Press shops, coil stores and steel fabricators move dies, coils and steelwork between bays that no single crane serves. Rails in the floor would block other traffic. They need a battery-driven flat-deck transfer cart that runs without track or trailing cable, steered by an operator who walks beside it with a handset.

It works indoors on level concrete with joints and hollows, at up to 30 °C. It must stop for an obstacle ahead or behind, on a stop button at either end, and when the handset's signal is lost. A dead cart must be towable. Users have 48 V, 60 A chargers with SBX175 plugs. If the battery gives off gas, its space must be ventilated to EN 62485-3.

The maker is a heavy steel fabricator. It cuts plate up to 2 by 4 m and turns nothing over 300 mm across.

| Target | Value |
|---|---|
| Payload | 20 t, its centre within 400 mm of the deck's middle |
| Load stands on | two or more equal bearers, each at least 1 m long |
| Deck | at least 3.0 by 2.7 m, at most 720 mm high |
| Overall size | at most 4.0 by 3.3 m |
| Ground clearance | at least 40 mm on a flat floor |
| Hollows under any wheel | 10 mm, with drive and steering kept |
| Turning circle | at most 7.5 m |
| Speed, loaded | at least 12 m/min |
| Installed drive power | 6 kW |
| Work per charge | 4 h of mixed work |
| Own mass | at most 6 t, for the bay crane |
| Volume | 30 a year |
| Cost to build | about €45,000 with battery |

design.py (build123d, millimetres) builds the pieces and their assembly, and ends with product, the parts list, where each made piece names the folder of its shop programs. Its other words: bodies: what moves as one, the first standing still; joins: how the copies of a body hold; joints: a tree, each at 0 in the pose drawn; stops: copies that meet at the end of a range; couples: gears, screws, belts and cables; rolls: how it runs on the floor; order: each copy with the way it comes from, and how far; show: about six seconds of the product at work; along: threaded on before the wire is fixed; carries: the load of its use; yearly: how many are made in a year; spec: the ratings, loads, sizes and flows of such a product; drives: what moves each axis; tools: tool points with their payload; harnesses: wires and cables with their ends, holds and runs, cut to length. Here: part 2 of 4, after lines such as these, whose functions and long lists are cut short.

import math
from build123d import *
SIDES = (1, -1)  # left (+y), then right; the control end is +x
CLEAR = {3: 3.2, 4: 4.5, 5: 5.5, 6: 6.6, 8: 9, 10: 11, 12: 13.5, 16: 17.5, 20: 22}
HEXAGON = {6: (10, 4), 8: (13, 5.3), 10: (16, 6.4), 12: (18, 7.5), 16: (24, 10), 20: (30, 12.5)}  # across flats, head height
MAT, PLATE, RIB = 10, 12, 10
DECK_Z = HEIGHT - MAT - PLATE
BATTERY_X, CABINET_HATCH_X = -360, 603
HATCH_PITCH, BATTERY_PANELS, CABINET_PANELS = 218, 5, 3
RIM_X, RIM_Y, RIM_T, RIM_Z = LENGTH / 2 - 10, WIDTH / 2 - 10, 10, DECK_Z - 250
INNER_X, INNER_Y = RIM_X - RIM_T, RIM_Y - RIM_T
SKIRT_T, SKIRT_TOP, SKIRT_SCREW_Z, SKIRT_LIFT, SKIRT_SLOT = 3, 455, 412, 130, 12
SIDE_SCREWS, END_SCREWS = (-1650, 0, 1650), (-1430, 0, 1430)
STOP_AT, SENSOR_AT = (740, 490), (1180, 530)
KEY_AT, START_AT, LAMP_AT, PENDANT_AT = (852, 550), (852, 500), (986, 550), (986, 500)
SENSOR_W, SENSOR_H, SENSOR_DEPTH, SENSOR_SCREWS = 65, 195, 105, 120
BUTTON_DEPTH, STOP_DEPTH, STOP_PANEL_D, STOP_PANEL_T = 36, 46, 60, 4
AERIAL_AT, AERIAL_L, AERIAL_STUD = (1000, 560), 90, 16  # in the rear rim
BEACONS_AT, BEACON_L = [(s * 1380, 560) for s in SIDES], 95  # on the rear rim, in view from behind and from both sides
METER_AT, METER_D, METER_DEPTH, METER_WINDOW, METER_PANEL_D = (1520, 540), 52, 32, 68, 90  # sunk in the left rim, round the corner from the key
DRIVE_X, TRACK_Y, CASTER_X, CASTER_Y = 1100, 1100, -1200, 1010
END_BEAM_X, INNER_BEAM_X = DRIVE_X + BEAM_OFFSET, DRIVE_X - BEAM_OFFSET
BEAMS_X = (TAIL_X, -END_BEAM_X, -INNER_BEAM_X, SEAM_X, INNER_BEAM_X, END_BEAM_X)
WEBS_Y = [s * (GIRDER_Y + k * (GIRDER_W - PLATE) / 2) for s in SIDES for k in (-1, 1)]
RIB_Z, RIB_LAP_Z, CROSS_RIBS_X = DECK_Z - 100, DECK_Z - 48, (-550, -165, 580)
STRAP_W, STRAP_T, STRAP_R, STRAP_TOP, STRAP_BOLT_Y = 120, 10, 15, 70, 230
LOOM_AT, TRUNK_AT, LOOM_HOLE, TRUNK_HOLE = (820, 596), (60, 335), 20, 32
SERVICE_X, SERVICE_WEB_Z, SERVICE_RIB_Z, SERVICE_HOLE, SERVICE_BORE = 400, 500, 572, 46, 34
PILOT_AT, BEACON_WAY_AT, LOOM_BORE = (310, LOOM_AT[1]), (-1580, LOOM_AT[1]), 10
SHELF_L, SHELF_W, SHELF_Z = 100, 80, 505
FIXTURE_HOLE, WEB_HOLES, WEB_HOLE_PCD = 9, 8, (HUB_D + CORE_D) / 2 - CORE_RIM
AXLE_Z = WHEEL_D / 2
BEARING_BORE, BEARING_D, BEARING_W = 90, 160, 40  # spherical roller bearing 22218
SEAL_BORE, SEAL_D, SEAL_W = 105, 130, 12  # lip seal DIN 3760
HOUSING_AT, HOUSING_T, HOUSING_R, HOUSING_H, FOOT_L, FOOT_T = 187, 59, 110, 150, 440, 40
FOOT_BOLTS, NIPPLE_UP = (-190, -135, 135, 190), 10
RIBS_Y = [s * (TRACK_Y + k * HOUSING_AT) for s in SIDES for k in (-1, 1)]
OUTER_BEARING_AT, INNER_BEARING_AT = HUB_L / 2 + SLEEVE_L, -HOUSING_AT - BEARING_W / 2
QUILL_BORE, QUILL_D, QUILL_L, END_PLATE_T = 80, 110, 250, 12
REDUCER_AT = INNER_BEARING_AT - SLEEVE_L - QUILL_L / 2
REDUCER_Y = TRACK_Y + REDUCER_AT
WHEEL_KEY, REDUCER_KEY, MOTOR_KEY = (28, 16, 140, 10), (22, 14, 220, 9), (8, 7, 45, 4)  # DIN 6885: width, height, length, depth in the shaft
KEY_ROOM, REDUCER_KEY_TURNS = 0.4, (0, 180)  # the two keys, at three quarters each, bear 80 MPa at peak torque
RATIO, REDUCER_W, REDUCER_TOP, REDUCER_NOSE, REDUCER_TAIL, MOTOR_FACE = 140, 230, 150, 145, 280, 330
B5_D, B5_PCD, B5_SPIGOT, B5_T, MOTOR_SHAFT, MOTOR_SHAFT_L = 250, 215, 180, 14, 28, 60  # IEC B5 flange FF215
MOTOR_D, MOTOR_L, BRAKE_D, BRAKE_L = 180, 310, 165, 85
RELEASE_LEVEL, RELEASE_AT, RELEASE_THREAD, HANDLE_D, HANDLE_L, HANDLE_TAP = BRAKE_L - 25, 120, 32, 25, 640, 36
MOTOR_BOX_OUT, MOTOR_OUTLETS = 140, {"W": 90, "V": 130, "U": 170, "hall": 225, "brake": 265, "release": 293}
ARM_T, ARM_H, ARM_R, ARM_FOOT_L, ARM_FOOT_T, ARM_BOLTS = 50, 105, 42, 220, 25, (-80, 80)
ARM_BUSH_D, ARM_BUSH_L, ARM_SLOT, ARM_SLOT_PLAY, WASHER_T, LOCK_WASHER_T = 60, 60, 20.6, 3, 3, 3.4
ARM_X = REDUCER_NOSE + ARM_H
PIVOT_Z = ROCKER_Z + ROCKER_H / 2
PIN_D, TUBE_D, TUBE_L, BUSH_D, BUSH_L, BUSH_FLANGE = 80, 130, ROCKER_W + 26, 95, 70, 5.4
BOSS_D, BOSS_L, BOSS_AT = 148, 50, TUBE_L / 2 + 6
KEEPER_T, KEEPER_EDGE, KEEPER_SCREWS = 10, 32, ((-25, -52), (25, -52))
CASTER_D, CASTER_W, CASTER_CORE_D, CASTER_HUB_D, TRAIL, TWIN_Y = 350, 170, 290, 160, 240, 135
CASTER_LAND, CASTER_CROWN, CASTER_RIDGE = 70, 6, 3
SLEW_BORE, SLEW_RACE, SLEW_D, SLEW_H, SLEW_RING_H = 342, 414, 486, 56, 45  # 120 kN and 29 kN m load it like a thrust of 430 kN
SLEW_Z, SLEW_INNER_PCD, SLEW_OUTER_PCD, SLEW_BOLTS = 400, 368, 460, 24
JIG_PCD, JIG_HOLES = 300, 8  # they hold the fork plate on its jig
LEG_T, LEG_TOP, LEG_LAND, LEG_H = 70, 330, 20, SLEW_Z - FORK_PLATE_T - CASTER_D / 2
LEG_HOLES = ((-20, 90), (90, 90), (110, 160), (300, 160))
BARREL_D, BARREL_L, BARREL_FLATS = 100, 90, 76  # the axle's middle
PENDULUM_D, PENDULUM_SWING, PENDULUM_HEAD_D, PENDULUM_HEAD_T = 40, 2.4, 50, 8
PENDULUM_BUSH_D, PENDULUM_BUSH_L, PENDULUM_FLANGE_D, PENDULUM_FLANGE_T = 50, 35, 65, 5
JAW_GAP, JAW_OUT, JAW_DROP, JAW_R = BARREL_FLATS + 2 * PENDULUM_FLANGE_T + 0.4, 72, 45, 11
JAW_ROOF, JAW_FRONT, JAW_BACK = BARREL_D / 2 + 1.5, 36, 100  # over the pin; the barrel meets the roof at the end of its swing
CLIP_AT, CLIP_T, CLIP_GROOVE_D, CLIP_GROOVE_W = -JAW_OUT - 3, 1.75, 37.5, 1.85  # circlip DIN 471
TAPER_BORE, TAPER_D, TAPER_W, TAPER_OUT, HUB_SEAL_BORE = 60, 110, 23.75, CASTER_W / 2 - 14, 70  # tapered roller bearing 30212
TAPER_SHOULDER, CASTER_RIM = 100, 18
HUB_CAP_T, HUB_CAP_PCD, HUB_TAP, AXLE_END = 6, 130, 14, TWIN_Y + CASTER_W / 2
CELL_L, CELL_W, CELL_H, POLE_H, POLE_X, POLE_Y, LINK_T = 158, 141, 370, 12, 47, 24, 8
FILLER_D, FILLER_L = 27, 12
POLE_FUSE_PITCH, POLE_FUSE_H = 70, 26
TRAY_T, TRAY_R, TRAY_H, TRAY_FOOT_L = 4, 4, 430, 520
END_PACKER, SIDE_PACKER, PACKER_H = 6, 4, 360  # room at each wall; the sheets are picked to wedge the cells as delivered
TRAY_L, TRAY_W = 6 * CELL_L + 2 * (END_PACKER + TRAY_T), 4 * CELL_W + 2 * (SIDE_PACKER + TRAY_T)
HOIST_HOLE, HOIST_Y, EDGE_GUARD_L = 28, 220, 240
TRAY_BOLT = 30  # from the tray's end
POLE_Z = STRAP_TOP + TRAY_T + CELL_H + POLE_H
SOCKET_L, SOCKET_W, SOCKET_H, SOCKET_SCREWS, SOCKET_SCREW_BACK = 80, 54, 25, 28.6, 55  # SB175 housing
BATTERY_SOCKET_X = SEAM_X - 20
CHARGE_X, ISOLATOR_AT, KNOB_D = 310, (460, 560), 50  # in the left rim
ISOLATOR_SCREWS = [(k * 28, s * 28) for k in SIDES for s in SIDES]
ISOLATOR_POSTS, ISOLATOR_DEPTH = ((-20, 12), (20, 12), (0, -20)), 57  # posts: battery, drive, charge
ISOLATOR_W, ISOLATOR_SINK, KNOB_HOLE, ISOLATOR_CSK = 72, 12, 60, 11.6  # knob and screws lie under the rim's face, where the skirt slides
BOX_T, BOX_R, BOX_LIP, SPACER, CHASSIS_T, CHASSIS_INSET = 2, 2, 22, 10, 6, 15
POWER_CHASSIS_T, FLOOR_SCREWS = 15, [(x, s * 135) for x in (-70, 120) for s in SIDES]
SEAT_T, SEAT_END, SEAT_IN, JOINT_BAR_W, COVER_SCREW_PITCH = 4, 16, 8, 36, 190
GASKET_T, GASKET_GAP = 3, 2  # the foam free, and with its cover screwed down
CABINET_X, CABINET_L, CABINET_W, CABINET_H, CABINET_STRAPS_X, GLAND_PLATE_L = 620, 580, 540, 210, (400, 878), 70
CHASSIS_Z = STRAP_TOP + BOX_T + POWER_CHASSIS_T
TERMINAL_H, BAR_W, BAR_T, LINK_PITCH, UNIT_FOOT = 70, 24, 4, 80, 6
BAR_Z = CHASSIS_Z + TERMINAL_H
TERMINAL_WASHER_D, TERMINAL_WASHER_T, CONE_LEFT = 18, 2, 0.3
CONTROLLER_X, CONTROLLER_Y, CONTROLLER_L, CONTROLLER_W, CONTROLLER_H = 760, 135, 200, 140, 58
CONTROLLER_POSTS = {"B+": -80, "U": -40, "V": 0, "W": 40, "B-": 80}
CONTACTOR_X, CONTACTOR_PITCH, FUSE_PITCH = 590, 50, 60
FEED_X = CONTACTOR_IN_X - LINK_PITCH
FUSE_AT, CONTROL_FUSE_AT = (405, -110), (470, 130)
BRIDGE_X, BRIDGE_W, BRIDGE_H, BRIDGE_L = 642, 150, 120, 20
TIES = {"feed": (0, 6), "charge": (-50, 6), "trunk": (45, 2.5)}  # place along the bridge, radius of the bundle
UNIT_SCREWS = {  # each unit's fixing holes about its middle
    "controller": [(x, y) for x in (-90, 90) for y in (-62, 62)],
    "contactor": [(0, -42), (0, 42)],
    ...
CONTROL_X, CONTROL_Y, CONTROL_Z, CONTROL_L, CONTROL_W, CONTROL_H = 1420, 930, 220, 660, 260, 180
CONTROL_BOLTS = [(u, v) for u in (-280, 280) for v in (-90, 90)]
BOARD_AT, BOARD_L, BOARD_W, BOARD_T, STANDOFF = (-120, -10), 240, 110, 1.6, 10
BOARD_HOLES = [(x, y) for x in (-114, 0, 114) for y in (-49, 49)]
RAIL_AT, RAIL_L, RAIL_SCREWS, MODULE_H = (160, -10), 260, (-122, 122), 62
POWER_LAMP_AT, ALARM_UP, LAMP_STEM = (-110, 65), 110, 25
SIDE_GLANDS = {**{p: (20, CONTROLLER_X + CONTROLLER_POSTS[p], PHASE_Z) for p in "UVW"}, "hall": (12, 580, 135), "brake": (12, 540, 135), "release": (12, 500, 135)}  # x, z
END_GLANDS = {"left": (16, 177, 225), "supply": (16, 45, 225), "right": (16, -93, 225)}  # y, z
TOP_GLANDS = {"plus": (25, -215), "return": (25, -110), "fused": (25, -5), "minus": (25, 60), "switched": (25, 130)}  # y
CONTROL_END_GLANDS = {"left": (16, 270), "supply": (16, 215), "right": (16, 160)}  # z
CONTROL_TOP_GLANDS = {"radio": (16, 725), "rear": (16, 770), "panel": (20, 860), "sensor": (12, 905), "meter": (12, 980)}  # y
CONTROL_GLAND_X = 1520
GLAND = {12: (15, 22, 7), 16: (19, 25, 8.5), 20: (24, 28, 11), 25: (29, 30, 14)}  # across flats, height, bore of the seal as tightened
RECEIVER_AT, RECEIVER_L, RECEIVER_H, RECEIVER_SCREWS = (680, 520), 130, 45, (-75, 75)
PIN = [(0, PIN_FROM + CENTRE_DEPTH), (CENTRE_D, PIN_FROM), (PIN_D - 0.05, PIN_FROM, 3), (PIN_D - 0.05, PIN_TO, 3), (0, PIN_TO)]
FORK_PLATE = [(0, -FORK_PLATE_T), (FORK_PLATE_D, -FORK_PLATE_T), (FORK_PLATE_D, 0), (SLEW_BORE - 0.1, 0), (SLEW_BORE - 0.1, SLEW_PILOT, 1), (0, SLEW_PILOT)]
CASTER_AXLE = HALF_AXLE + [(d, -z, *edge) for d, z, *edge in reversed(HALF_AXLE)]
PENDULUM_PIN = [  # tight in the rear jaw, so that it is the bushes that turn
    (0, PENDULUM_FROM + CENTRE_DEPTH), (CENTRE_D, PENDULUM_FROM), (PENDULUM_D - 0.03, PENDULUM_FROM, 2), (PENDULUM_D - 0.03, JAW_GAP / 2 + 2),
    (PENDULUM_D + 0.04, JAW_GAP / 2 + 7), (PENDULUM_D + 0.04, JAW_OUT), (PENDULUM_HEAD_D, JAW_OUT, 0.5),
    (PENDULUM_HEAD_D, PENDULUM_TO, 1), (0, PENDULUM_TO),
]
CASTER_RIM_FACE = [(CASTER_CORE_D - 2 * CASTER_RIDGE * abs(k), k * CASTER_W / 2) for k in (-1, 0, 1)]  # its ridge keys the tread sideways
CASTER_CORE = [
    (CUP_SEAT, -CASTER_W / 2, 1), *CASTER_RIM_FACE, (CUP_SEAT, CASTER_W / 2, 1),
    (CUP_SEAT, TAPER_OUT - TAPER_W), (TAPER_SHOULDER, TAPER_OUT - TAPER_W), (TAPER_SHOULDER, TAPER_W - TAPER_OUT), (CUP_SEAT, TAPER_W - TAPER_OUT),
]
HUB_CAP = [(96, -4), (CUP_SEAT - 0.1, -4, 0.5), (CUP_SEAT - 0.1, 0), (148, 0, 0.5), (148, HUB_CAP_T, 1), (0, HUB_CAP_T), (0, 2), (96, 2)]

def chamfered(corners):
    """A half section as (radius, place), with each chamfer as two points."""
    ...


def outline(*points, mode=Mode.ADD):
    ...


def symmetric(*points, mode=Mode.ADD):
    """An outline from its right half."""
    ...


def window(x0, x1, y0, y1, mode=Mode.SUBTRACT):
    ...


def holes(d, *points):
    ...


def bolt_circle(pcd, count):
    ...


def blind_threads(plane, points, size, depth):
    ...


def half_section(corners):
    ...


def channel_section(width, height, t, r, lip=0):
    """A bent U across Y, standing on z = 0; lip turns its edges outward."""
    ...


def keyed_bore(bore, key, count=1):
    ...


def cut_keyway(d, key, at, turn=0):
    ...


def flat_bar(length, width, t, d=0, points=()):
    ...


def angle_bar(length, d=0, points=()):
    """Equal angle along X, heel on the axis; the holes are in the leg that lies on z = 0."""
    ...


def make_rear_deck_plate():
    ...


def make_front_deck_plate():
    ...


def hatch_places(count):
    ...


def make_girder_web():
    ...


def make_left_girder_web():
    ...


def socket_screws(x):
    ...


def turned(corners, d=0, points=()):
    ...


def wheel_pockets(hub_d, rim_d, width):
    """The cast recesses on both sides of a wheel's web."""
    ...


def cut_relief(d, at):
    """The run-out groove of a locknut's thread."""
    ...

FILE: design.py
def make_pivot_pin():
    with BuildPart() as pin:
        revolve(half_section(PIN), Axis.Z)
        with BuildSketch(Plane.XY.offset(BOSS_AT + BOSS_L - 0.2)):
            window(-PIN_D, PIN_D, -PIN_D, -KEEPER_EDGE, Mode.ADD)  # slot for the keeper plate
        extrude(amount=KEEPER_T + 0.4, mode=Mode.SUBTRACT)
    return pin.part


def make_keeper_plate():
    with BuildPart() as keeper:
        with BuildSketch():
            with Locations((0, -KEEPER_EDGE)):
                RectangleRounded(90, 38, 4, align=(Align.CENTER, Align.MAX))
            holes(CLEAR[10], *KEEPER_SCREWS)
        extrude(amount=KEEPER_T)
    return keeper.part


def make_fork_plate():
    with BuildPart() as plate:
        revolve(half_section(FORK_PLATE), Axis.Z)
        with Locations(*bolt_circle(SLEW_INNER_PCD, SLEW_BOLTS)):
            Hole(12 / 2)
        with Locations(*bolt_circle(JIG_PCD, JIG_HOLES)):
            Hole(FIXTURE_HOLE / 2)
    return plate.part


def fork_leg_outline(stock=0):
    """Two jaws that straddle the axle, and the rise to the fork plate, which lies one trail ahead."""
    back, front = TRAIL - LEG_TOP / 2, TRAIL + LEG_TOP / 2
    with BuildSketch() as shape:
        outline((-JAW_OUT, -JAW_DROP), (JAW_OUT, -JAW_DROP), (JAW_OUT, JAW_FRONT), (front, LEG_H - LEG_LAND), (front, LEG_H),
                (back, LEG_H), (back, LEG_H - LEG_LAND), (-JAW_OUT, JAW_BACK))
        fillet(shape.vertices().filter_by_position(Axis.Y, -JAW_DROP, LEG_H - 1), JAW_R)
        RectangleRounded(JAW_GAP - 2 * stock, 2 * (JAW_ROOF - stock), JAW_R, mode=Mode.SUBTRACT)
        window(stock - JAW_GAP / 2, JAW_GAP / 2 - stock, -JAW_DROP, 0)
    return shape.sketch


def make_fork_leg():
    with BuildPart() as leg:
        extrude(fork_leg_outline(), LEG_T, dir=(0, 0, 1))
        with Locations(Plane((0, 0, LEG_T / 2), z_dir=(1, 0, 0))):
            Hole(PENDULUM_D / 2)
        chamfer(leg.edges(Select.LAST).filter_by(GeomType.CIRCLE).group_by(Axis.X)[0], 1)
        with Locations(*LEG_HOLES):
            Hole(FIXTURE_HOLE / 2)
    return leg.part


def make_caster_axle():
    with BuildPart() as axle:
        revolve(half_section(CASTER_AXLE), Axis.Z)
        for k in SIDES:
            cut_relief(TAPER_BORE, k * (TWIN_Y + TAPER_OUT))
        Box(BARREL_FLATS, 2 * BARREL_D, 3 * AXLE_END, mode=Mode.INTERSECT)
        with Locations(Plane.YZ):
            Hole(PENDULUM_BUSH_D / 2)
        chamfer(axle.edges(Select.LAST).filter_by(GeomType.CIRCLE), 1)
    return axle.part


def make_pendulum_pin():
    with BuildPart() as pin:
        revolve(half_section(PENDULUM_PIN), Axis.Z)
        with BuildSketch(Plane.XZ):
            window(CLIP_GROOVE_D / 2, PENDULUM_D, CLIP_AT, CLIP_AT + CLIP_GROOVE_W, Mode.ADD)
        revolve(axis=Axis.Z, mode=Mode.SUBTRACT)
    return pin.part


def make_caster_core():
    with BuildPart() as core:
        revolve(half_section(CASTER_CORE), Axis.Z)
        revolve(wheel_pockets(CASTER_HUB_D, CASTER_CORE_D - 2 * CASTER_RIM, CASTER_W), Axis.Z, mode=Mode.SUBTRACT)
        blind_threads(Plane.XY.offset(CASTER_W / 2), bolt_circle(HUB_CAP_PCD, 4), 6, HUB_TAP)
    return core.part


def make_caster_tread():
    radius, edge = CASTER_D / 2, CASTER_W / 2
    land, shoulder = (radius, CASTER_LAND / 2), (radius - CASTER_CROWN, edge)
    with BuildPart() as tread:
        with BuildSketch(Plane.XZ):
            with BuildLine():
                Polyline(land, (radius, 0), *chamfered(CASTER_RIM_FACE[1:]), shoulder)
                TangentArc(land, shoulder, tangent=(0, 1))
            make_face()
            mirror(about=Plane.XZ)
        revolve(axis=Axis.Z)
    return tread.part


def make_hub_cap():
    return turned(HUB_CAP, CLEAR[6], bolt_circle(HUB_CAP_PCD, 4))


# ---------------------------------------------------------------- tray, cabinet and control box


def folded_body(length, width, height, t, r, lip=0, floor=(), walls=(), lips=()):
    """A bent U along X. Holes: floor and lips as (d, x, y), walls as (d, x, z, side)."""
    with BuildPart() as body:
        extrude(channel_section(width, height, t, r, lip), length / 2, both=True)
        for d, x, y in (*floor, *lips):
            with Locations((x, y)):
                Hole(d / 2)
        for d, x, z, side in walls:
            with Locations(Location((x, side * width / 2, z), (90, 0, 0))):
                Hole(d / 2, 2 * t)
    return body.part


def end_wall(width, height, t, r, openings=()):
    """The plate that is welded into the end of a bent U. Holes as (d, across, up)."""
    with BuildPart() as wall:
        with BuildSketch() as shape:
            window(t - width / 2, width / 2 - t, t, height, Mode.ADD)
            fillet(shape.vertices().group_by(Axis.Y)[0], r + 0.5)
            for d, *at in openings:
                holes(d, tuple(at))
        extrude(amount=t)
    return wall.part


def panel(length, width, t, openings):
    with BuildPart() as sheet:
        with BuildSketch():
            RectangleRounded(length, width, 3)
            for d, *at in openings:
                holes(d, tuple(at))
        extrude(amount=t)
    return sheet.part


def spaced(start, end):
    count = math.ceil((end - start) / COVER_SCREW_PITCH)
    return [round(start + (end - start) * k / count) for k in range(count + 1)]


def side_screws(x0, x1, width):
    return [(x, s * (width / 2 + 13)) for x in spaced(x0 + 15, x1 - 15) for s in SIDES]


def cross_screws(x, width):
    return [(x, y) for y in spaced(-width / 2, width / 2)[1:-1]]


GLAND_PLATE_AT, JOINT_AT = (GLAND_PLATE_L - CABINET_L) / 2, GLAND_PLATE_L + 10 - CABINET_L / 2
CABINET_BOLTS = [(x - CABINET_X, s * STRAP_BOLT_Y) for x in CABINET_STRAPS_X for s in SIDES]
GLAND_PLATE_SCREWS = side_screws(-CABINET_L / 2, JOINT_AT, CABINET_W) + cross_screws(-(CABINET_L + SEAT_END) / 2, CABINET_W)
LID_SCREWS = side_screws(JOINT_AT, CABINET_L / 2, CABINET_W) + cross_screws((CABINET_L + SEAT_END) / 2, CABINET_W)
BAR_SCREWS, LID_BAR_SCREWS = (cross_screws(JOINT_AT + k * JOINT_BAR_W / 4, CABINET_W) for k in (-1, 1))
CABINET_SCREWS = BAR_SCREWS + GLAND_PLATE_SCREWS + LID_SCREWS + LID_BAR_SCREWS
DOOR_SCREWS = side_screws(-CONTROL_L / 2, CONTROL_L / 2, CONTROL_W) + [p for k in SIDES for p in cross_screws(k * (CONTROL_L + SEAT_END) / 2, CONTROL_W)]
TRAY = dict(length=TRAY_L, width=TRAY_W, height=TRAY_H, t=TRAY_T, r=TRAY_R)
CABINET = dict(length=CABINET_L, width=CABINET_W, height=CABINET_H, t=BOX_T, r=BOX_R,
               floor=[(CLEAR[10], *p) for p in CABINET_BOLTS] + [(CLEAR[6], *p) for p in FLOOR_SCREWS],
               walls=[(size + 0.3, x - CABINET_X, z - STRAP_TOP, s) for size, x, z in SIDE_GLANDS.values() for s in SIDES])
CONTROL_BOX = dict(length=CONTROL_L, width=CONTROL_W, height=CONTROL_H, t=BOX_T, r=BOX_R, floor=[(CLEAR[10], *p) for p in CONTROL_BOLTS],
                   walls=[(size + 0.3, y - CONTROL_Y, CONTROL_GLAND_X - CONTROL_X, 1) for size, y in CONTROL_TOP_GLANDS.values()])
BRIDGE = dict(length=BRIDGE_L, width=BRIDGE_W, height=BRIDGE_H, t=BOX_T, r=BOX_R, lip=BOX_LIP,
              floor=[(6, 0, y + k * (r + 3)) for y, r in TIES.values() for k in SIDES], lips=[(CLEAR[5], *p) for p in UNIT_SCREWS["bridge"]])
UNITS = [("controller", CONTROLLER_X, CONTROLLER_Y), ("controller", CONTROLLER_X, -CONTROLLER_Y), ("contactor", CONTACTOR_X, 0),
         ("fuse", *FUSE_AT), ("control fuse", *CONTROL_FUSE_AT), ("bridge", BRIDGE_X, 0)]
MINUS_X, PLUS_X = (CONTROLLER_X + CONTROLLER_POSTS[post] for post in ("B-", "B+"))
POWER_THREADS = [(5, x + u - CABINET_X, y + v) for unit, x, y in UNITS for u, v in UNIT_SCREWS[unit]]
POWER_THREADS += [(6, x - CABINET_X, 0) for x in (MINUS_X, FEED_X)] + [(6, *p) for p in FLOOR_SCREWS]
CONTROL_THREADS = [(3, BOARD_AT[0] + x, BOARD_AT[1] + y) for x, y in BOARD_HOLES] + [(5, RAIL_AT[0] + x, RAIL_AT[1]) for x in RAIL_SCREWS]
TRAY_FOOT_HOLES = [(TRAY_FOOT_L / 2 + s * STRAP_BOLT_Y, TRAY_BOLT) for s in SIDES]


def make_battery_tray():
    return folded_body(**TRAY)


def make_tray_end():
    return end_wall(TRAY_W, TRAY_H, TRAY_T, TRAY_R, [(HOIST_HOLE, s * HOIST_Y, TRAY_H - HOIST_HOLE) for s in SIDES])


def make_end_packer():
    return flat_bar(4 * CELL_W - 10, PACKER_H, END_PACKER)


def make_side_packer():
    return flat_bar(6 * CELL_L - 10, PACKER_H, SIDE_PACKER)


def make_tray_foot():
    return angle_bar(TRAY_FOOT_L, CLEAR[10], TRAY_FOOT_HOLES)


def make_cabinet_body():
    return folded_body(**CABINET)


def make_cabinet_rear_wall():
    return end_wall(CABINET_W, CABINET_H, BOX_T, BOX_R)


def make_cabinet_front_wall():
    return end_wall(CABINET_W, CABINET_H, BOX_T, BOX_R, [(size + 0.3, y, z - STRAP_TOP) for size, y, z in END_GLANDS.values()])


def cover(x0, x1, width, screws, *openings):
    with BuildPart() as sheet:
        with BuildSketch():
            with Locations(((x0 + x1) / 2, 0)):
                RectangleRounded(x1 - x0, width + 2 * BOX_LIP, 3)
            holes(CLEAR[4], *screws)
            for d, *at in openings:
                holes(d, tuple(at))
        extrude(amount=BOX_T)
    return sheet.part


def cover_seat(length, width, t, d, screws, bar_at=None):
    """The frame round a box's mouth, in steel or in foam."""
    with BuildPart() as seat:
        with BuildSketch():
            RectangleRounded(length + 2 * SEAT_END, width + 2 * BOX_LIP, 3)
            RectangleRounded(length - 2 * SEAT_IN, width - 2 * SEAT_IN, 3, mode=Mode.SUBTRACT)
            if bar_at:
                window(bar_at - JOINT_BAR_W / 2, bar_at + JOINT_BAR_W / 2, -width / 2, width / 2, Mode.ADD)
            holes(d, *screws)
        extrude(amount=t)
    return seat.part


def make_cabinet_flange():
    return cover_seat(CABINET_L, CABINET_W, SEAT_T, 4, GLAND_PLATE_SCREWS + LID_SCREWS)


def make_cabinet_gasket():
    return cover_seat(CABINET_L, CABINET_W, GASKET_T, CLEAR[4], CABINET_SCREWS, JOINT_AT)


def make_joint_bar():
    """It backs the gasket under the joint of gland plate and lid."""
    return flat_bar(JOINT_BAR_W, CABINET_W - 2 * SEAT_IN - 1, SEAT_T, 4, [(x - JOINT_AT, y) for x, y in BAR_SCREWS + LID_BAR_SCREWS])


def make_cabinet_lid():
    return cover(JOINT_AT + 0.5, CABINET_L / 2 + SEAT_END, CABINET_W, LID_SCREWS + LID_BAR_SCREWS)


def make_gland_plate():
    openings = [(size + 0.3, GLAND_PLATE_AT, y) for size, y in TOP_GLANDS.values()]
    return cover(-CABINET_L / 2 - SEAT_END, JOINT_AT - 0.5, CABINET_W, GLAND_PLATE_SCREWS + BAR_SCREWS, *openings)


def make_power_chassis():
    return panel(CABINET_L - 2 * CHASSIS_INSET, CABINET_W - 2 * CHASSIS_INSET, POWER_CHASSIS_T, [(CLEAR[10], *p) for p in CABINET_BOLTS] + POWER_THREADS)


def make_cable_bridge():
    return folded_body(**BRIDGE)


def bus_bar(pitch, stem=0):
    """A copper bar along Y between two M8 posts; a stem reaches a third toward -X."""
    with BuildPart() as bar:
        with BuildSketch():
            SlotCenterToCenter(pitch, BAR_W, rotation=90)
            if stem:
                with Locations((-stem / 2 - 1, 0)):
                    SlotCenterToCenter(stem - 2, BAR_W)
                holes(CLEAR[8], (-stem, 0))
            holes(CLEAR[8], (0, pitch / 2), (0, -pitch / 2))
        extrude(amount=BAR_T)
    return bar.part


def make_link_bar():
    return bus_bar(LINK_PITCH)


def make_plus_bar():
    return bus_bar(2 * CONTROLLER_Y, PLUS_X - CONTACTOR_X - CONTACTOR_PITCH / 2)


def make_minus_bar():
    with BuildPart() as bar:
        add(bus_bar(2 * CONTROLLER_Y))
        Hole(CLEAR[8] / 2)
    return bar.part


def make_control_box():
    return folded_body(**CONTROL_BOX)


def make_box_gland_wall():
    return end_wall(CONTROL_W, CONTROL_H, BOX_T, BOX_R, [(size + 0.3, z - CONTROL_Z, CONTROL_GLAND_X - CONTROL_X) for size, z in CONTROL_END_GLANDS.values()])


def make_box_alarm_wall():
    return end_wall(CONTROL_W, CONTROL_H, BOX_T, BOX_R, [(22.5, 0, ALARM_UP)])


def make_box_flange():
    return cover_seat(CONTROL_L, CONTROL_W, SEAT_T, 4, DOOR_SCREWS)


def make_door_gasket():
    return cover_seat(CONTROL_L, CONTROL_W, GASKET_T, CLEAR[4], DOOR_SCREWS)


def make_box_door():
    return cover(-CONTROL_L / 2 - SEAT_END, CONTROL_L / 2 + SEAT_END, CONTROL_W, DOOR_SCREWS, (22.5, *POWER_LAMP_AT))


def make_control_chassis():
    return panel(CONTROL_L - 2 * CHASSIS_INSET, CONTROL_W - 2 * CHASSIS_INSET, CHASSIS_T, CONTROL_BOX["floor"] + CONTROL_THREADS)


def make_relay_board():
    return flat_bar(BOARD_L, BOARD_W, BOARD_T, CLEAR[3], BOARD_HOLES)


# ---------------------------------------------------------------- bought parts

UP, DOWN, FORE, AFT, LEFT, RIGHT = (0, 0, 1), (0, 0, -1), (1, 0, 0), (-1, 0, 0), (0, 1, 0), (0, -1, 0)


def rod(d, z0, z1, points=((0, 0),), plane=Plane.XY, mode=Mode.ADD):
    with BuildSketch(plane.offset(z0)) as section, Locations(*points):
        Circle(d / 2)
    extrude(section.sketch, z1 - z0, mode=mode)


def block(length, width, z0, z1, middle=(0, 0), r=0, mode=Mode.ADD):
    with BuildSketch(Plane.XY.offset(z0)) as section, Locations(middle):
        RectangleRounded(length, width, r) if r else Rectangle(length, width)
    extrude(section.sketch, z1 - z0, mode=mode)


def hexagon(flats, z0, z1, mode=Mode.ADD):
    with BuildSketch(Plane.XY.offset(z0)) as section:
        RegularPolygon(flats / 2, 6, major_radius=False)
    extrude(section.sketch, z1 - z0, mode=mode)


def make_hex_bolt(size, length):
    flats, height = HEXAGON[size]
    with BuildPart() as bolt:
        revolve(half_section([(0, 0), (1.2 * flats, 0), (1.2 * flats, height, flats / 10), (0, height)]), Axis.Z)
        hexagon(flats, 0, height, Mode.INTERSECT)
        rod(size, -length, 0)
    return bolt.part


def make_cap_screw(size, length):
    head, key = {3: (5.5, 2.5), 4: (7, 3), 5: (8.5, 4), 6: (10, 5), 12: (18, 10)}[size]
    with BuildPart() as screw:
        rod(head, 0, size)
        rod(size, -length, 0)
        hexagon(key, size / 2, size, Mode.SUBTRACT)
    return screw.part


def make_sunk_screw(size, length):
    head = 2.24 * size
    with BuildPart() as screw:
        revolve(half_section([(0, -length), (size, -length), (size, (size - head) / 2), (head, 0), (0, 0)]), Axis.Z)
        hexagon(0.6 * size, -0.44 * size, 0, Mode.SUBTRACT)
    return screw.part


def make_pole_bolt(length):
    """Its head is moulded over, with a skirt that seals on the connector."""
    with BuildPart() as bolt:
        rod(10, -length, 0)
        rod(24, 0, 3)
        hexagon(19, 3, 12)
    return bolt.part


def make_nut(size, flats, height):
    with BuildPart() as nut:
        hexagon(flats, 0, height)
        Hole(size / 2)
    return nut.part


def make_ring(bore, d, height):
    with BuildPart() as ring:
        rod(d, 0, height)
        Hole(bore / 2)
    return ring.part


def make_conical_washer():
    return turned([(8.4, CONE_LEFT), (TERMINAL_WASHER_D - 1, 0), (TERMINAL_WASHER_D, 0), (TERMINAL_WASHER_D, TERMINAL_WASHER_T),
                   (10.4, TERMINAL_WASHER_T + CONE_LEFT), (8.4, TERMINAL_WASHER_T + CONE_LEFT)])


def make_arm_nut():
    with BuildPart() as nut:
        hexagon(30, 0, 18)
        revolve(half_section([(0, 18), (28.2, 18), (28.2, 24, 2), (0, 24)]), Axis.Z)
        Hole(20 / 2)
    return nut.part


def make_locknut(size, d, height):
    with BuildPart() as nut:
        revolve(half_section([(size, 0), (size + 14, 0), (d, 4), (d, height), (size, height)]), Axis.Z)
        with PolarLocations(d / 2, 4):
            Box(8, 10, 2 * height, mode=Mode.SUBTRACT)
    return nut.part


def make_key(key):
    with BuildPart() as feather:
        with BuildSketch():
            SlotOverall(key[2], key[0])
        extrude(amount=key[1])
    return feather.part


def make_lip_seal(bore, d):
    return turned([(bore + 2, 0), (d + 0.08, 0), (d + 0.08, SEAL_W), (d - 5, SEAL_W), (d - 5, 3), (bore + 7, 3), (bore + 6, 9), (bore, 9), (bore, 6)])


def make_roller_inner_ring():
    race, w = (BEARING_BORE + BEARING_D) / 2 + 18, BEARING_W
    return turned([(BEARING_BORE, 0, 2), (106, 0), (106, 3), (race, 3), (race, w - 3), (106, w - 3), (106, w), (BEARING_BORE, w, 2)])


def make_roller_outer_ring():
    race = (BEARING_BORE + BEARING_D) / 2 + 18.1
    return turned([(race, 0), (BEARING_D, 0, 2), (BEARING_D, BEARING_W, 2), (race, BEARING_W)])


def make_taper_cone():
    return turned([(TAPER_BORE, 0, 1.5), (78, 0), (78, -4), (100, -4), (91, -22), (TAPER_BORE, -22)])


def make_taper_cup():
    return turned([(99.7, -4.75), (TAPER_D, -4.75), (TAPER_D, -TAPER_W, 1.5), (90.2, -TAPER_W)])


def make_pendulum_bush():
    bore, d = PENDULUM_D + 0.05, PENDULUM_BUSH_D + 0.05
    return turned([(bore, -PENDULUM_BUSH_L, 0.5), (d, -PENDULUM_BUSH_L, 1), (d, 0), (PENDULUM_FLANGE_D, 0), (PENDULUM_FLANGE_D, PENDULUM_FLANGE_T, 1), (bore, PENDULUM_FLANGE_T, 1)])


def make_circlip():
    with BuildPart() as clip:
        with BuildSketch():
            Circle(CLIP_GROOVE_D / 2 + 4.4)
            with Locations((0, -CLIP_GROOVE_D / 2 - 3)):
                RectangleRounded(16, 7, 2)
                Rectangle(4, 12, mode=Mode.SUBTRACT)
                holes(2.5, (-5, 0), (5, 0))
            holes(CLIP_GROOVE_D, (0, 0))
        extrude(amount=CLIP_T)
    return clip.part


def make_slew_inner_ring():
    d = SLEW_RACE - 0.1
    return turned([(SLEW_BORE, 0, 1), (d, 0), (d, SLEW_RING_H), (SLEW_BORE, SLEW_RING_H, 1)], CLEAR[12], bolt_circle(SLEW_INNER_PCD, SLEW_BOLTS))


def make_slew_outer_ring():
    z = SLEW_H - SLEW_RING_H
    return turned([(SLEW_RACE, z), (SLEW_D, z, 1), (SLEW_D, SLEW_H, 1), (SLEW_RACE, SLEW_H, 1)], CLEAR[12], bolt_circle(SLEW_OUTER_PCD, SLEW_BOLTS))


def make_grease_nipple():
    with BuildPart() as nipple:
        revolve(half_section([(0, -6), (8, -6), (8, 0), (4.5, 4), (4.5, 7), (6.5, 8.5), (4.5, 11), (0, 11)]), Axis.Z)
        hexagon(9, 0.2, 4)
    return nipple.part


def make_arm_bush():
    with BuildPart() as bush:
        rod(ARM_BUSH_D + 0.08, -ARM_T / 2, ARM_T / 2)
        rod(40, -ARM_BUSH_L / 2, ARM_BUSH_L / 2)
        Hole(20.1 / 2)
    return bush.part


def make_reducer_case():
    with BuildPart() as case:
        with BuildSketch(Plane.XZ) as side:
            outline((REDUCER_NOSE, -145), (REDUCER_NOSE, REDUCER_TOP), (-190, REDUCER_TOP), (-REDUCER_TAIL, 100), (-REDUCER_TAIL, -100), (-210, -145))
            fillet(side.vertices(), 18)
        extrude(amount=REDUCER_W / 2 - 12, both=True)
        rod(190, -REDUCER_W / 2, REDUCER_W / 2, plane=Plane.XZ)
        rod(160, -MOTOR_FACE, -REDUCER_TAIL, plane=Plane.YZ)
        rod(B5_D, -MOTOR_FACE, 18 - MOTOR_FACE, plane=Plane.YZ)
        rod(B5_SPIGOT + 0.05, -MOTOR_FACE, 4.5 - MOTOR_FACE, plane=Plane.YZ, mode=Mode.SUBTRACT)
        rod(12, -MOTOR_FACE, 18 - MOTOR_FACE, bolt_circle(B5_PCD, 4), Plane.YZ, Mode.SUBTRACT)
        rod(50.1, -MOTOR_FACE, 0, plane=Plane.YZ, mode=Mode.SUBTRACT)
        rod(QUILL_D + 0.1, -REDUCER_W, REDUCER_W, plane=Plane.XZ, mode=Mode.SUBTRACT)
        rod(260, -60.1, 60.1, plane=Plane.XZ, mode=Mode.SUBTRACT)
        rod(90.1, 79.9 - MOTOR_FACE, 120.1 - MOTOR_FACE, plane=Plane.YZ, mode=Mode.SUBTRACT)
        rod(16, REDUCER_NOSE - 28, REDUCER_NOSE, [(0, z) for z in ARM_BOLTS], Plane.YZ, Mode.SUBTRACT)
    return case.part


def make_reducer_output():
    with BuildPart() as quill:
        rod(QUILL_D, -QUILL_L / 2, QUILL_L / 2)
        rod(250, -60, -25.2)
        rod(250, 25.2, 60)
        extrude(keyed_bore(QUILL_BORE, REDUCER_KEY, len(REDUCER_KEY_TURNS)), QUILL_L, both=True, mode=Mode.SUBTRACT)
    return quill.part


def make_reducer_input():
    with BuildPart() as pinion:
        rod(50, QUILL_D / 2 + 0.2 - MOTOR_FACE, -6)
        rod(90, -120, -80)
        extrude(keyed_bore(MOTOR_SHAFT, MOTOR_KEY), -MOTOR_SHAFT_L - 3, mode=Mode.SUBTRACT)
    return pinion.part

def make_motor_stator():
    with BuildPart() as stator:
        rod(B5_SPIGOT, -4, 0)
        rod(B5_D, 0, B5_T)
        rod(MOTOR_D, B5_T, MOTOR_L)
        with BuildSketch(Plane.XY.offset(45)), PolarLocations(MOTOR_D / 2, 24):
            Rectangle(20, 15)
        extrude(amount=MOTOR_L - 70, mode=Mode.SUBTRACT)
        block(70, 76, 60, MOTOR_L - 4, (MOTOR_BOX_OUT - 45, 0), 6)
        for name, z in MOTOR_OUTLETS.items():
            rod(22 if name in "UVW" else 16, MOTOR_BOX_OUT - 10, MOTOR_BOX_OUT, [(0, z)], Plane.YZ)
        rod(CLEAR[12], 0, B5_T, bolt_circle(B5_PCD, 4), mode=Mode.SUBTRACT)
        rod(MOTOR_SHAFT + 0.1, -4, MOTOR_L, mode=Mode.SUBTRACT)
        rod(96, 59.9, MOTOR_L - 59.9, mode=Mode.SUBTRACT)
    return stator.part


def make_motor_rotor():
    with BuildPart() as rotor:
        rod(MOTOR_SHAFT, -MOTOR_SHAFT_L, MOTOR_L + 40)
        rod(94, 60, MOTOR_L - 60)
        rod(125, MOTOR_L + 10, MOTOR_L + 22)
        cut_keyway(MOTOR_SHAFT, MOTOR_KEY, -MOTOR_SHAFT_L / 2 - 3)
    return rotor.part


def make_motor_brake():
    """Its hand release locks over centre, so that a dead cart can be towed by its lifting lugs.
    The yoke opens a switch as it leaves its rest, and the cart can't be started until both yokes are back."""
    section = [(40, 0), (BRAKE_D, 0), (BRAKE_D, BRAKE_L, 6), (0, BRAKE_L), (0, 45), (40, 45), (40, 22.2), (130, 22.2), (130, 9.8), (40, 9.8)]
    yoke, level = BRAKE_D / 2 + 8, RELEASE_LEVEL
    with BuildPart() as brake:
        with BuildSketch(Plane.XY.offset(level - 10)):
            Circle(yoke)
            holes(BRAKE_D + 6, (0, 0))
            window(10, yoke, -yoke, yoke)
        extrude(amount=20)
        rod(10, -yoke - 2, yoke + 2, [(0, level)], Plane.XZ)
        rod(20, -RELEASE_AT, 3 - yoke, [(0, level)], Plane.YZ)
        rod(16, -RELEASE_AT - RELEASE_THREAD, -RELEASE_AT, [(0, level)], Plane.YZ)
        block(24, 34, 16, level - 15, (-yoke, 0), 3)  # the switch, wired to the terminal box with the coil
        rod(4, level - 15, level - 10, [(2.5 - yoke, 0)])
        revolve(half_section(section), Axis.Z)
    return brake.part


def make_release_handle():
    """It ends just behind the side skirt, outside the tracks of all wheels."""
    with BuildPart() as handle:
        rod(HANDLE_D, 0, HANDLE_L)
        blind_threads(Plane.YX, [(0, 0)], 16, HANDLE_TAP)
    return handle.part


POLES = [(POLE_X, POLE_Y), (-POLE_X, -POLE_Y)]


def make_cell():
    with BuildPart() as cell:
        block(CELL_L - 0.4, CELL_W - 0.4, 0, CELL_H)
        chamfer(cell.edges().group_by(Axis.Z)[0], TRAY_R)
        rod(26, CELL_H, CELL_H + POLE_H, POLES)
        rod(10, CELL_H - 8, CELL_H + POLE_H, POLES, mode=Mode.SUBTRACT)
        rod(FILLER_D, CELL_H - 2 * FILLER_L, CELL_H, mode=Mode.SUBTRACT)
    return cell.part


def make_filler_cap():
    """Its flip lid ends in a pointed thumb tab."""
    with BuildPart() as cap:
        rod(FILLER_D, -FILLER_L, 0)
        rod(34, 0, 20)
        with BuildSketch(Plane.XY.offset(20)) as lid:
            outline((-20, -20), (20, -20), (20, 12), (0, 32), (-20, 12))
            fillet(lid.vertices(), 5)
        extrude(amount=6)
    return cap.part


def make_cell_link(pitch):
    with BuildPart() as link:
        with BuildSketch():
            with GridLocations(pitch, 0, 2, 1):
                Circle(14)
            Rectangle(pitch, 16)
            holes(10.5, (pitch / 2, 0), (-pitch / 2, 0))
        extrude(amount=LINK_T)
    return link.part


def make_pole_fuse():
    """A tab that is bolted on the plus pole, the fuse in its housing, and a tapped post for the lead."""
    with BuildPart() as fuse:
        with BuildSketch(), Locations((POLE_FUSE_PITCH / 2, 0)):
            SlotCenterToCenter(POLE_FUSE_PITCH, 28)
        extrude(amount=LINK_T)
        block(POLE_FUSE_PITCH - 2, 32, -POLE_H, POLE_FUSE_H, (POLE_FUSE_PITCH / 2 + 18, 0), 3)
        rod(10.5, 0, LINK_T, mode=Mode.SUBTRACT)
        rod(10, POLE_FUSE_H - 20, POLE_FUSE_H, [(POLE_FUSE_PITCH, 0)], mode=Mode.SUBTRACT)
    return fuse.part


def make_edge_guard():
    grip = TRAY_T / 2 - 0.1
    with BuildPart() as guard:
        with BuildSketch(Plane.YZ):
            with Locations((0, -5)):
                RectangleRounded(10, 16, 2.5)
            window(-grip, grip, -13, 0)
        extrude(amount=EDGE_GUARD_L / 2, both=True)
    return guard.part


def make_power_socket():
    with BuildPart() as socket:
        block(SOCKET_L, SOCKET_W, 0, SOCKET_H, (-SOCKET_L / 2, 0), 3)
        rod(CLEAR[6], 0, SOCKET_H, socket_screws(-SOCKET_SCREW_BACK), mode=Mode.SUBTRACT)
    return socket.part


def make_socket_cap():
    """It plugs the charging socket and bridges its pilot contacts."""
    with BuildPart() as cap:
        block(3, SOCKET_W, 1, SOCKET_H, (1.5, 0))
        block(5, 30, SOCKET_H / 2 - 2, SOCKET_H / 2 + 2, (5.5, 0))
        block(12, SOCKET_W - 7.8, 4, SOCKET_H - 4, (-6, 0))
    return cap.part


def make_charge_socket():
    with BuildPart() as socket:
        add(make_power_socket())
        block(22, SOCKET_W - 8, 4, SOCKET_H - 4, (-11, 0), mode=Mode.SUBTRACT)
    return socket.part


POSTS = {
    "controller": [(x, 0) for x in CONTROLLER_POSTS.values()],
    "contactor": [(k * CONTACTOR_PITCH / 2, 0) for k in (-1, 1)],
    "fuse": [(0, k * FUSE_PITCH / 2) for k in (-1, 1)],
}


def power_unit(unit, foot, body):
    """A foot with its fixing holes, a body, and M8 posts up to the bus bars."""
    block(*foot, 0, UNIT_FOOT, r=4)
    block(*body[:2], UNIT_FOOT, body[2], r=4)
    rod(CLEAR[5], 0, UNIT_FOOT, UNIT_SCREWS[unit], mode=Mode.SUBTRACT)
    if unit in POSTS:
        rod(20, body[2], TERMINAL_H, POSTS[unit])
        rod(8, TERMINAL_H - 19, TERMINAL_H, POSTS[unit], mode=Mode.SUBTRACT)


def make_motor_controller():
    with BuildPart() as controller:
        power_unit("controller", (CONTROLLER_L, CONTROLLER_W), (CONTROLLER_L, CONTROLLER_W - 32, CONTROLLER_H))
    return controller.part


def make_contactor():
    with BuildPart() as contactor:
        power_unit("contactor", (50, 100), (76, 56, CONTROLLER_H))
    return contactor.part


def make_isolator():
    with BuildPart() as isolator:
        block(ISOLATOR_W, ISOLATOR_W, 12 - ISOLATOR_DEPTH, 0, r=6)
        rod(20, -ISOLATOR_DEPTH, 12 - ISOLATOR_DEPTH, ISOLATOR_POSTS)
        rod(8, -ISOLATOR_DEPTH, 19 - ISOLATOR_DEPTH, ISOLATOR_POSTS, mode=Mode.SUBTRACT)
        rod(5, -14, 0, ISOLATOR_SCREWS, mode=Mode.SUBTRACT)
        rod(KNOB_D, 0, 5)
        block(12, KNOB_D - 4, 5, 20, r=5)
    return isolator.part


def make_isolator_boot():
    """It is stretched over the posts, and slit for the three leads."""
    back, mouth = -ISOLATOR_DEPTH - 24, 26 - ISOLATOR_DEPTH
    *lower, upper = ISOLATOR_POSTS
    with BuildPart() as boot:
        block(ISOLATOR_W + 5, ISOLATOR_W + 5, back - 2.5, mouth, r=8)
        block(ISOLATOR_W - 0.4, ISOLATOR_W - 0.4, back, mouth, r=6, mode=Mode.SUBTRACT)
        for middle in [(x, ISOLATOR_W / 2) for x, _ in lower] + [(-ISOLATOR_W / 2, upper[1])]:
            block(18, 18, back, mouth, middle, mode=Mode.SUBTRACT)
    return boot.part


def make_main_fuse():
    with BuildPart() as fuse:
        power_unit("fuse", (36, 122), (32, 86, CONTROLLER_H))
        block(22, 30, CONTROLLER_H, TERMINAL_H)
    return fuse.part


def make_control_fuse():
    with BuildPart() as fuse:
        power_unit("control fuse", (20, 54), (40, 22, 30))
    return fuse.part


def make_bar_insulator():
    with BuildPart() as post:
        hexagon(26, 0, TERMINAL_H)
        rod(6, -12, 0)
        rod(8, TERMINAL_H - 19, TERMINAL_H, mode=Mode.SUBTRACT)
    return post.part


def make_gland(size):
    flats, height, bore = GLAND[size]
    with BuildPart() as gland:
        revolve(half_section([(0, -8), (size, -8), (size, 5.5), (flats + 2, 5.5), (flats + 2, height, 2.5), (0, height)]), Axis.Z)
        hexagon(flats, 0, 3.5)
        Hole(bore / 2)
    return gland.part


def make_grommet(hole, bore, wall):
    half, lip = wall / 2, hole + 4
    return turned([(bore, -half - 3), (lip, -half - 3, 1), (lip, -half), (hole, -half), (hole, half), (lip, half), (lip, half + 3, 1), (bore, half + 3)])


def make_din_rail():
    with BuildPart() as rail:
        with BuildSketch(Plane.YZ):
            symmetric((13.5, 0), (13.5, 6.5), (17.5, 6.5), (17.5, 7.5), (12.5, 7.5), (12.5, 1))  # EN 60715 TH35 x 7.5
        extrude(amount=RAIL_L / 2, both=True)
        rod(CLEAR[5], 0, 1, [(x, 0) for x in RAIL_SCREWS], mode=Mode.SUBTRACT)
    return rail.part


def make_rail_module(width):
    with BuildPart() as module:
        with BuildSketch(Plane.YZ):
            symmetric((17.6, 7.5), (17.6, 6.4), (17, 6.4), (18, 4), (45, 4), (45, MODULE_H - 14), (22.5, MODULE_H - 14), (22.5, MODULE_H))
        extrude(amount=width / 2, both=True)
    return module.part


def make_stop_button():
    return turned([(0, -STOP_DEPTH), (22, -STOP_DEPTH), (22, 0), (30, 0), (30, 10), (22, 10), (22, 17), (42, 17), (42, 25), (34, 30), (0, 32)])


def make_panel_button():
    return turned([(0, -BUTTON_DEPTH), (16, -BUTTON_DEPTH), (16, 0), (20, 0), (20, 3, 1), (13, 3), (13, 5, 0.5), (0, 5)])


def make_key_switch():
    with BuildPart() as switch:
        add(make_panel_button())
        block(2, 8, 0, 5, mode=Mode.SUBTRACT)
    return switch.part


def make_pendant_socket():
    with BuildPart() as socket:
        revolve(half_section([(0, -BUTTON_DEPTH), (16, -BUTTON_DEPTH), (16, 0), (20, 0), (20, 2), (16, 2), (16, 8, 0.5), (0, 8)]), Axis.Z)
        rod(1.2, 2, 8, bolt_circle(10, 10) + bolt_circle(4, 4), mode=Mode.SUBTRACT)
    return socket.part


def make_bridging_plug():
    return turned([(16, 3), (20, 3), (20, 12, 1), (0, 12), (0, 8), (16, 8)])


def make_charge_meter():
    return turned([(0, -METER_DEPTH), (METER_D, -METER_DEPTH), (METER_D, 0), (METER_D + 6, 0), (METER_D + 6, 5, 2), (0, 5)])


def make_alarm():
    return turned([(0, -LAMP_STEM), (22, -LAMP_STEM), (22, 0), (72, 0), (72, 35), (66, 35), (62, 105, 12), (0, 105)])


def make_beacon():
    return turned([(0, -LAMP_STEM), (22, -LAMP_STEM), (22, 0), (60, 0), (60, 25), (56, 25), (52, BEACON_L, 10), (0, BEACON_L)])


def make_power_lamp():
    return turned([(0, -LAMP_STEM), (22, -LAMP_STEM), (22, 0), (50, 0), (50, 8), (46, 8), (44, 36, 10), (0, 36)])


def make_sensor_case():
    with BuildPart() as case:
        block(SENSOR_W, SENSOR_H, 0, SENSOR_DEPTH, r=4)
        block(SENSOR_W - 16, SENSOR_H - 20, SENSOR_DEPTH - 5, SENSOR_DEPTH, mode=Mode.SUBTRACT)
        rod(16, -RIM_T - 4, 0)
        rod(6, 0, 14, [(0, k * SENSOR_SCREWS / 2) for k in SIDES], mode=Mode.SUBTRACT)
    return case.part


def make_sensor_window():
    with BuildPart() as pane:
        block(SENSOR_W - 16, SENSOR_H - 20, SENSOR_DEPTH - 5, SENSOR_DEPTH - 2)
        rod(36, SENSOR_DEPTH - 2, SENSOR_DEPTH, [(0, -15), (0, -60)])
    return pane.part


def make_radio_receiver():
    with BuildPart() as receiver:
        block(RECEIVER_L + 36, 30, 0, 4, r=4)
        block(RECEIVER_L, 80, 0, RECEIVER_H, r=6)
        rod(CLEAR[5], 0, 4, [(x, 0) for x in RECEIVER_SCREWS], mode=Mode.SUBTRACT)
    return receiver.part


def make_aerial():
    return turned([(0, -AERIAL_STUD), (16, -AERIAL_STUD), (16, 0), (36, 0), (36, 12), (26, AERIAL_L, 4), (0, AERIAL_L)])


def make_standoff():
    with BuildPart() as pillar:
        hexagon(5.5, 0, STANDOFF)
        rod(3, -6, 0)
        rod(3, STANDOFF - 7, STANDOFF, mode=Mode.SUBTRACT)
    return pillar.part


# ---------------------------------------------------------------- places


def place(x, y, z, z_dir=UP, x_dir=None):
    return Plane((x, y, z), x_dir or (LEFT if z_dir[0] else FORE), z_dir).location


def across(x, t):
    """A plate of thickness t that stands across the cart, its middle at x."""
    return place(x - t / 2, 0, 0, FORE)


def along(y, t, x=0, z=0):
    """A plate of thickness t that stands along the cart, its middle at y."""
    return place(x, y + t / 2, z, RIGHT)


def up(z):
    return Pos(0, 0, z)


def pole(row, cell, end):
    return Vector(BATTERY_X + (cell - 2.5) * CELL_L + end * POLE_X, (row - 1.5) * CELL_W + end * POLE_Y, POLE_Z)


FLIP = Rot(0, 180, 0)
BOTH_WAYS, HALF_TURNS = (Location(), FLIP), (Location(), Rot(0, 0, 180))
HATCHES_X = [x + u for x, count in ((BATTERY_X, BATTERY_PANELS), (CABINET_HATCH_X, CABINET_PANELS)) for u in hatch_places(count)]
CORNERS = ((1, 1), (-1, 1), (-1, -1), (1, -1))
TRAY_BOLTS_X = [BATTERY_X + k * (TRAY_L / 2 + TRAY_BOLT) for k in SIDES]
SKIRT_SCREWS = [turn * place(x, -RIM_Y - SKIRT_T, SKIRT_SCREW_Z, RIGHT) for turn in HALF_TURNS for x in SIDE_SCREWS]
SKIRT_SCREWS += [turn * place(RIM_X + SKIRT_T, y, SKIRT_SCREW_Z, FORE) for turn in HALF_TURNS for y in END_SCREWS]

DRIVES = [place(DRIVE_X, s * TRACK_Y, AXLE_Z, (0, s, 0), (-s, 0, 0)) for s in SIDES]
HOUSINGS = [d * up(k * HOUSING_AT) for d in DRIVES for k in (-1, 1)]
FEET = [h * place(x, HOUSING_H - FOOT_T, 0, RIGHT) for h in HOUSINGS for x in FOOT_BOLTS]
SEAL_CAPS = [d * up(k * HOUSING_AT) * way * up(HOUSING_T / 2) for d in DRIVES for k, way in ((-1, Location()), (-1, FLIP), (1, FLIP))]
BLIND_CAPS = [d * up(HOUSING_AT + HOUSING_T / 2) for d in DRIVES]
BEARINGS = [d * up(z) for d in DRIVES for z in (INNER_BEARING_AT, OUTER_BEARING_AT)]
SHAFT_ENDS = [d * up(REDUCER_AT - QUILL_L / 2) * FLIP for d in DRIVES]
MOTORS = [place(DRIVE_X - MOTOR_FACE, s * REDUCER_Y, AXLE_Z, AFT, (0, -s, 0)) for s in SIDES]
ARM_PINS = [place(DRIVE_X + ARM_X, s * REDUCER_Y, AXLE_Z, (0, s, 0), (0, 0, -s)) for s in SIDES]
PIVOT = place(DRIVE_X, 0, PIVOT_Z, FORE)

SWIVELS = [Pos(CASTER_X, s * CASTER_Y, SLEW_Z) for s in SIDES]
AXLES = [place(CASTER_X - TRAIL, s * CASTER_Y, CASTER_D / 2, RIGHT) for s in SIDES]
PENDULUMS = [place(*axle.position, AFT, RIGHT) for axle in AXLES]
CASTER_WHEELS = [place(CASTER_X - TRAIL, s * CASTER_Y + k * TWIN_Y, CASTER_D / 2, (0, k, 0)) for s in SIDES for k in SIDES]
TAPERS = [wheel * way * up(TAPER_OUT) for wheel in CASTER_WHEELS for way in BOTH_WAYS]

TRAY_AT = Pos(BATTERY_X, 0, STRAP_TOP)
CELLS = [Pos(pole(row, cell, 0)) * up(-CELL_H - POLE_H) for row in range(4) for cell in range(6)]
ROW_LINKS = [(pole(row, cell, 1), pole(row, cell + 1, -1)) for row in range(4) for cell in range(5) if (row, cell) not in ((1, 2), (2, 2))]
CROSS_LINKS = [(pole(row, cell, end), pole(row + 1, cell, end)) for row, cell, end in ((0, 0, -1), (2, 0, -1), (1, 2, 1), (0, 5, 1), (2, 5, 1))]
POLE_FUSE = place(*pole(1, 3, -1), UP, RIGHT)
END_POLES = {"plus": (POLE_FUSE * Pos(POLE_FUSE_PITCH, 0, POLE_FUSE_H)).position, "minus": pole(2, 3, -1)}
LINK_POLES = [p for link in ROW_LINKS + CROSS_LINKS for p in link] + [POLE_FUSE.position]
POWER_SOCKETS = [place(BATTERY_SOCKET_X, 0, SHELF_Z, UP, AFT), place(CHARGE_X, INNER_Y, SHELF_Z, UP, LEFT)]
ISOLATOR = place(ISOLATOR_AT[0], INNER_Y - ISOLATOR_SINK, ISOLATOR_AT[1], LEFT)
SERVICE_WAY = [*[place(SERVICE_X, y, SERVICE_WEB_Z, LEFT) for y in WEBS_Y[:2]], place(SERVICE_X, RIBS_Y[0], SERVICE_RIB_Z, LEFT)]
PILOT_WAY = [place(PILOT_AT[0], y, PILOT_AT[1], LEFT) for y in RIBS_Y[:2]]
BEACON_WEB_WAY, BEACON_RIB_WAY = ([place(BEACON_WAY_AT[0], y, BEACON_WAY_AT[1], LEFT) for y in walls] for walls in (WEBS_Y, RIBS_Y))
BEAM_GROMMETS = [place(x, *LOOM_AT, FORE) for x in BEAMS_X] + BEACON_WEB_WAY
RIB_GROMMETS = [place(x, *LOOM_AT, FORE) for x in CROSS_RIBS_X] + PILOT_WAY + BEACON_RIB_WAY

CABINET_AT = Pos(CABINET_X, 0, STRAP_TOP)
COVER_UP = SEAT_T + GASKET_GAP
CABINET_TOP = STRAP_TOP + CABINET_H + COVER_UP + BOX_T
CONTROL_AT = place(CONTROL_X, CONTROL_Y, CONTROL_Z, FORE)
CONTROL_FACE = CONTROL_AT * up(BOX_T + SPACER + CHASSIS_T)
BOARD = CONTROL_FACE * Pos(*BOARD_AT, STANDOFF)
RAIL = CONTROL_FACE * Pos(*RAIL_AT)
POWER_LAMP = CONTROL_AT * Pos(*POWER_LAMP_AT, CONTROL_H + COVER_UP + BOX_T)
METER = place(METER_AT[0], INNER_Y, METER_AT[1], LEFT)
BEACONS = [place(-RIM_X, *p, AFT) for p in BEACONS_AT]
ALARM = CONTROL_AT * place(CONTROL_L / 2, 0, ALARM_UP, FORE)
RECEIVER = place(END_BEAM_X + PLATE / 2, *RECEIVER_AT, FORE)
AERIAL = place(-RIM_X, *AERIAL_AT, AFT)
SPACERS = [CONTROL_AT * Pos(*p, BOX_T) for p in CONTROL_BOLTS]
CHASSIS_SCREWS = [Pos(CABINET_X + x, y, CHASSIS_Z) for x, y in CABINET_BOLTS] + [CONTROL_FACE * Pos(p) for p in CONTROL_BOLTS]
TERMINALS = [(x + u, y + v) for unit, x, y in UNITS for u, v in POSTS.get(unit, ())] + [(MINUS_X, 0), (FEED_X, 0)]
FUSE_OUT, FUSE_IN = ((FUSE_AT[0], FUSE_AT[1] + k * FUSE_PITCH / 2) for k in SIDES)
BARE_POSTS = [FUSE_IN, FUSE_OUT, *[(x, y) for x, y in TERMINALS if PLUS_X < x < MINUS_X]]  # a cable lug, and no bar
TERMINAL_SEATS = [Pos(*p, BAR_Z + BAR_T * (p not in BARE_POSTS)) for p in TERMINALS]
POST_SEATS = [ISOLATOR * Pos(*p, -ISOLATOR_DEPTH) * FLIP for p in ISOLATOR_POSTS]
STOPS = [place(k * RIM_X, *STOP_AT, (k, 0, 0)) for k in SIDES]
SENSORS = [place(k * RIM_X, *SENSOR_AT, (k, 0, 0), (0, k, 0)) for k in SIDES]
PANEL = [place(RIM_X, *p, FORE) for p in (KEY_AT, START_AT, LAMP_AT, PENDANT_AT)]
STEMS = [*[(at, STOP_PANEL_T) for at in STOPS], (ALARM, BOX_T), *[(at, RIM_T) for at in BEACONS], (POWER_LAMP, BOX_T)]  # 22 mm fittings and their walls
GLANDS = {  # name: size, and the place on the outside of the wall, z outward
    **{f"{name} {s}": (size, place(x, s * CABINET_W / 2, z, (0, s, 0))) for s in SIDES for name, (size, x, z) in SIDE_GLANDS.items()},
    **{name: (size, place(CABINET_X + CABINET_L / 2, y, z, FORE)) for name, (size, y, z) in END_GLANDS.items()},
    **{name: (size, place(CABINET_X + GLAND_PLATE_AT, y, CABINET_TOP)) for name, (size, y) in TOP_GLANDS.items()},
    **{f"box {name}": (size, place(CONTROL_GLAND_X, CONTROL_Y - CONTROL_L / 2, z, RIGHT)) for name, (size, z) in CONTROL_END_GLANDS.items()},
    **{f"box {name}": (size, place(CONTROL_GLAND_X, y, CONTROL_Z + CONTROL_W / 2)) for name, (size, y) in CONTROL_TOP_GLANDS.items()},
}


def glands(size):
    return {name: at for name, (d, at) in GLANDS.items() if d == size}


def at_each(piece, places):
    return [at * piece for at in places]


if __name__ == "__main__":
    assembly = Compound(children=[
        up(DECK_Z) * make_rear_deck_plate(),  # Rear deck plate-1
        up(DECK_Z) * make_front_deck_plate(),  # Front deck plate-1
        *at_each(make_left_girder_web(), [along(y, PLATE) for y in WEBS_Y[:2]]),  # Left girder web
        *at_each(make_girder_web(), [along(y, PLATE) for y in WEBS_Y[2:]]),  # Girder web
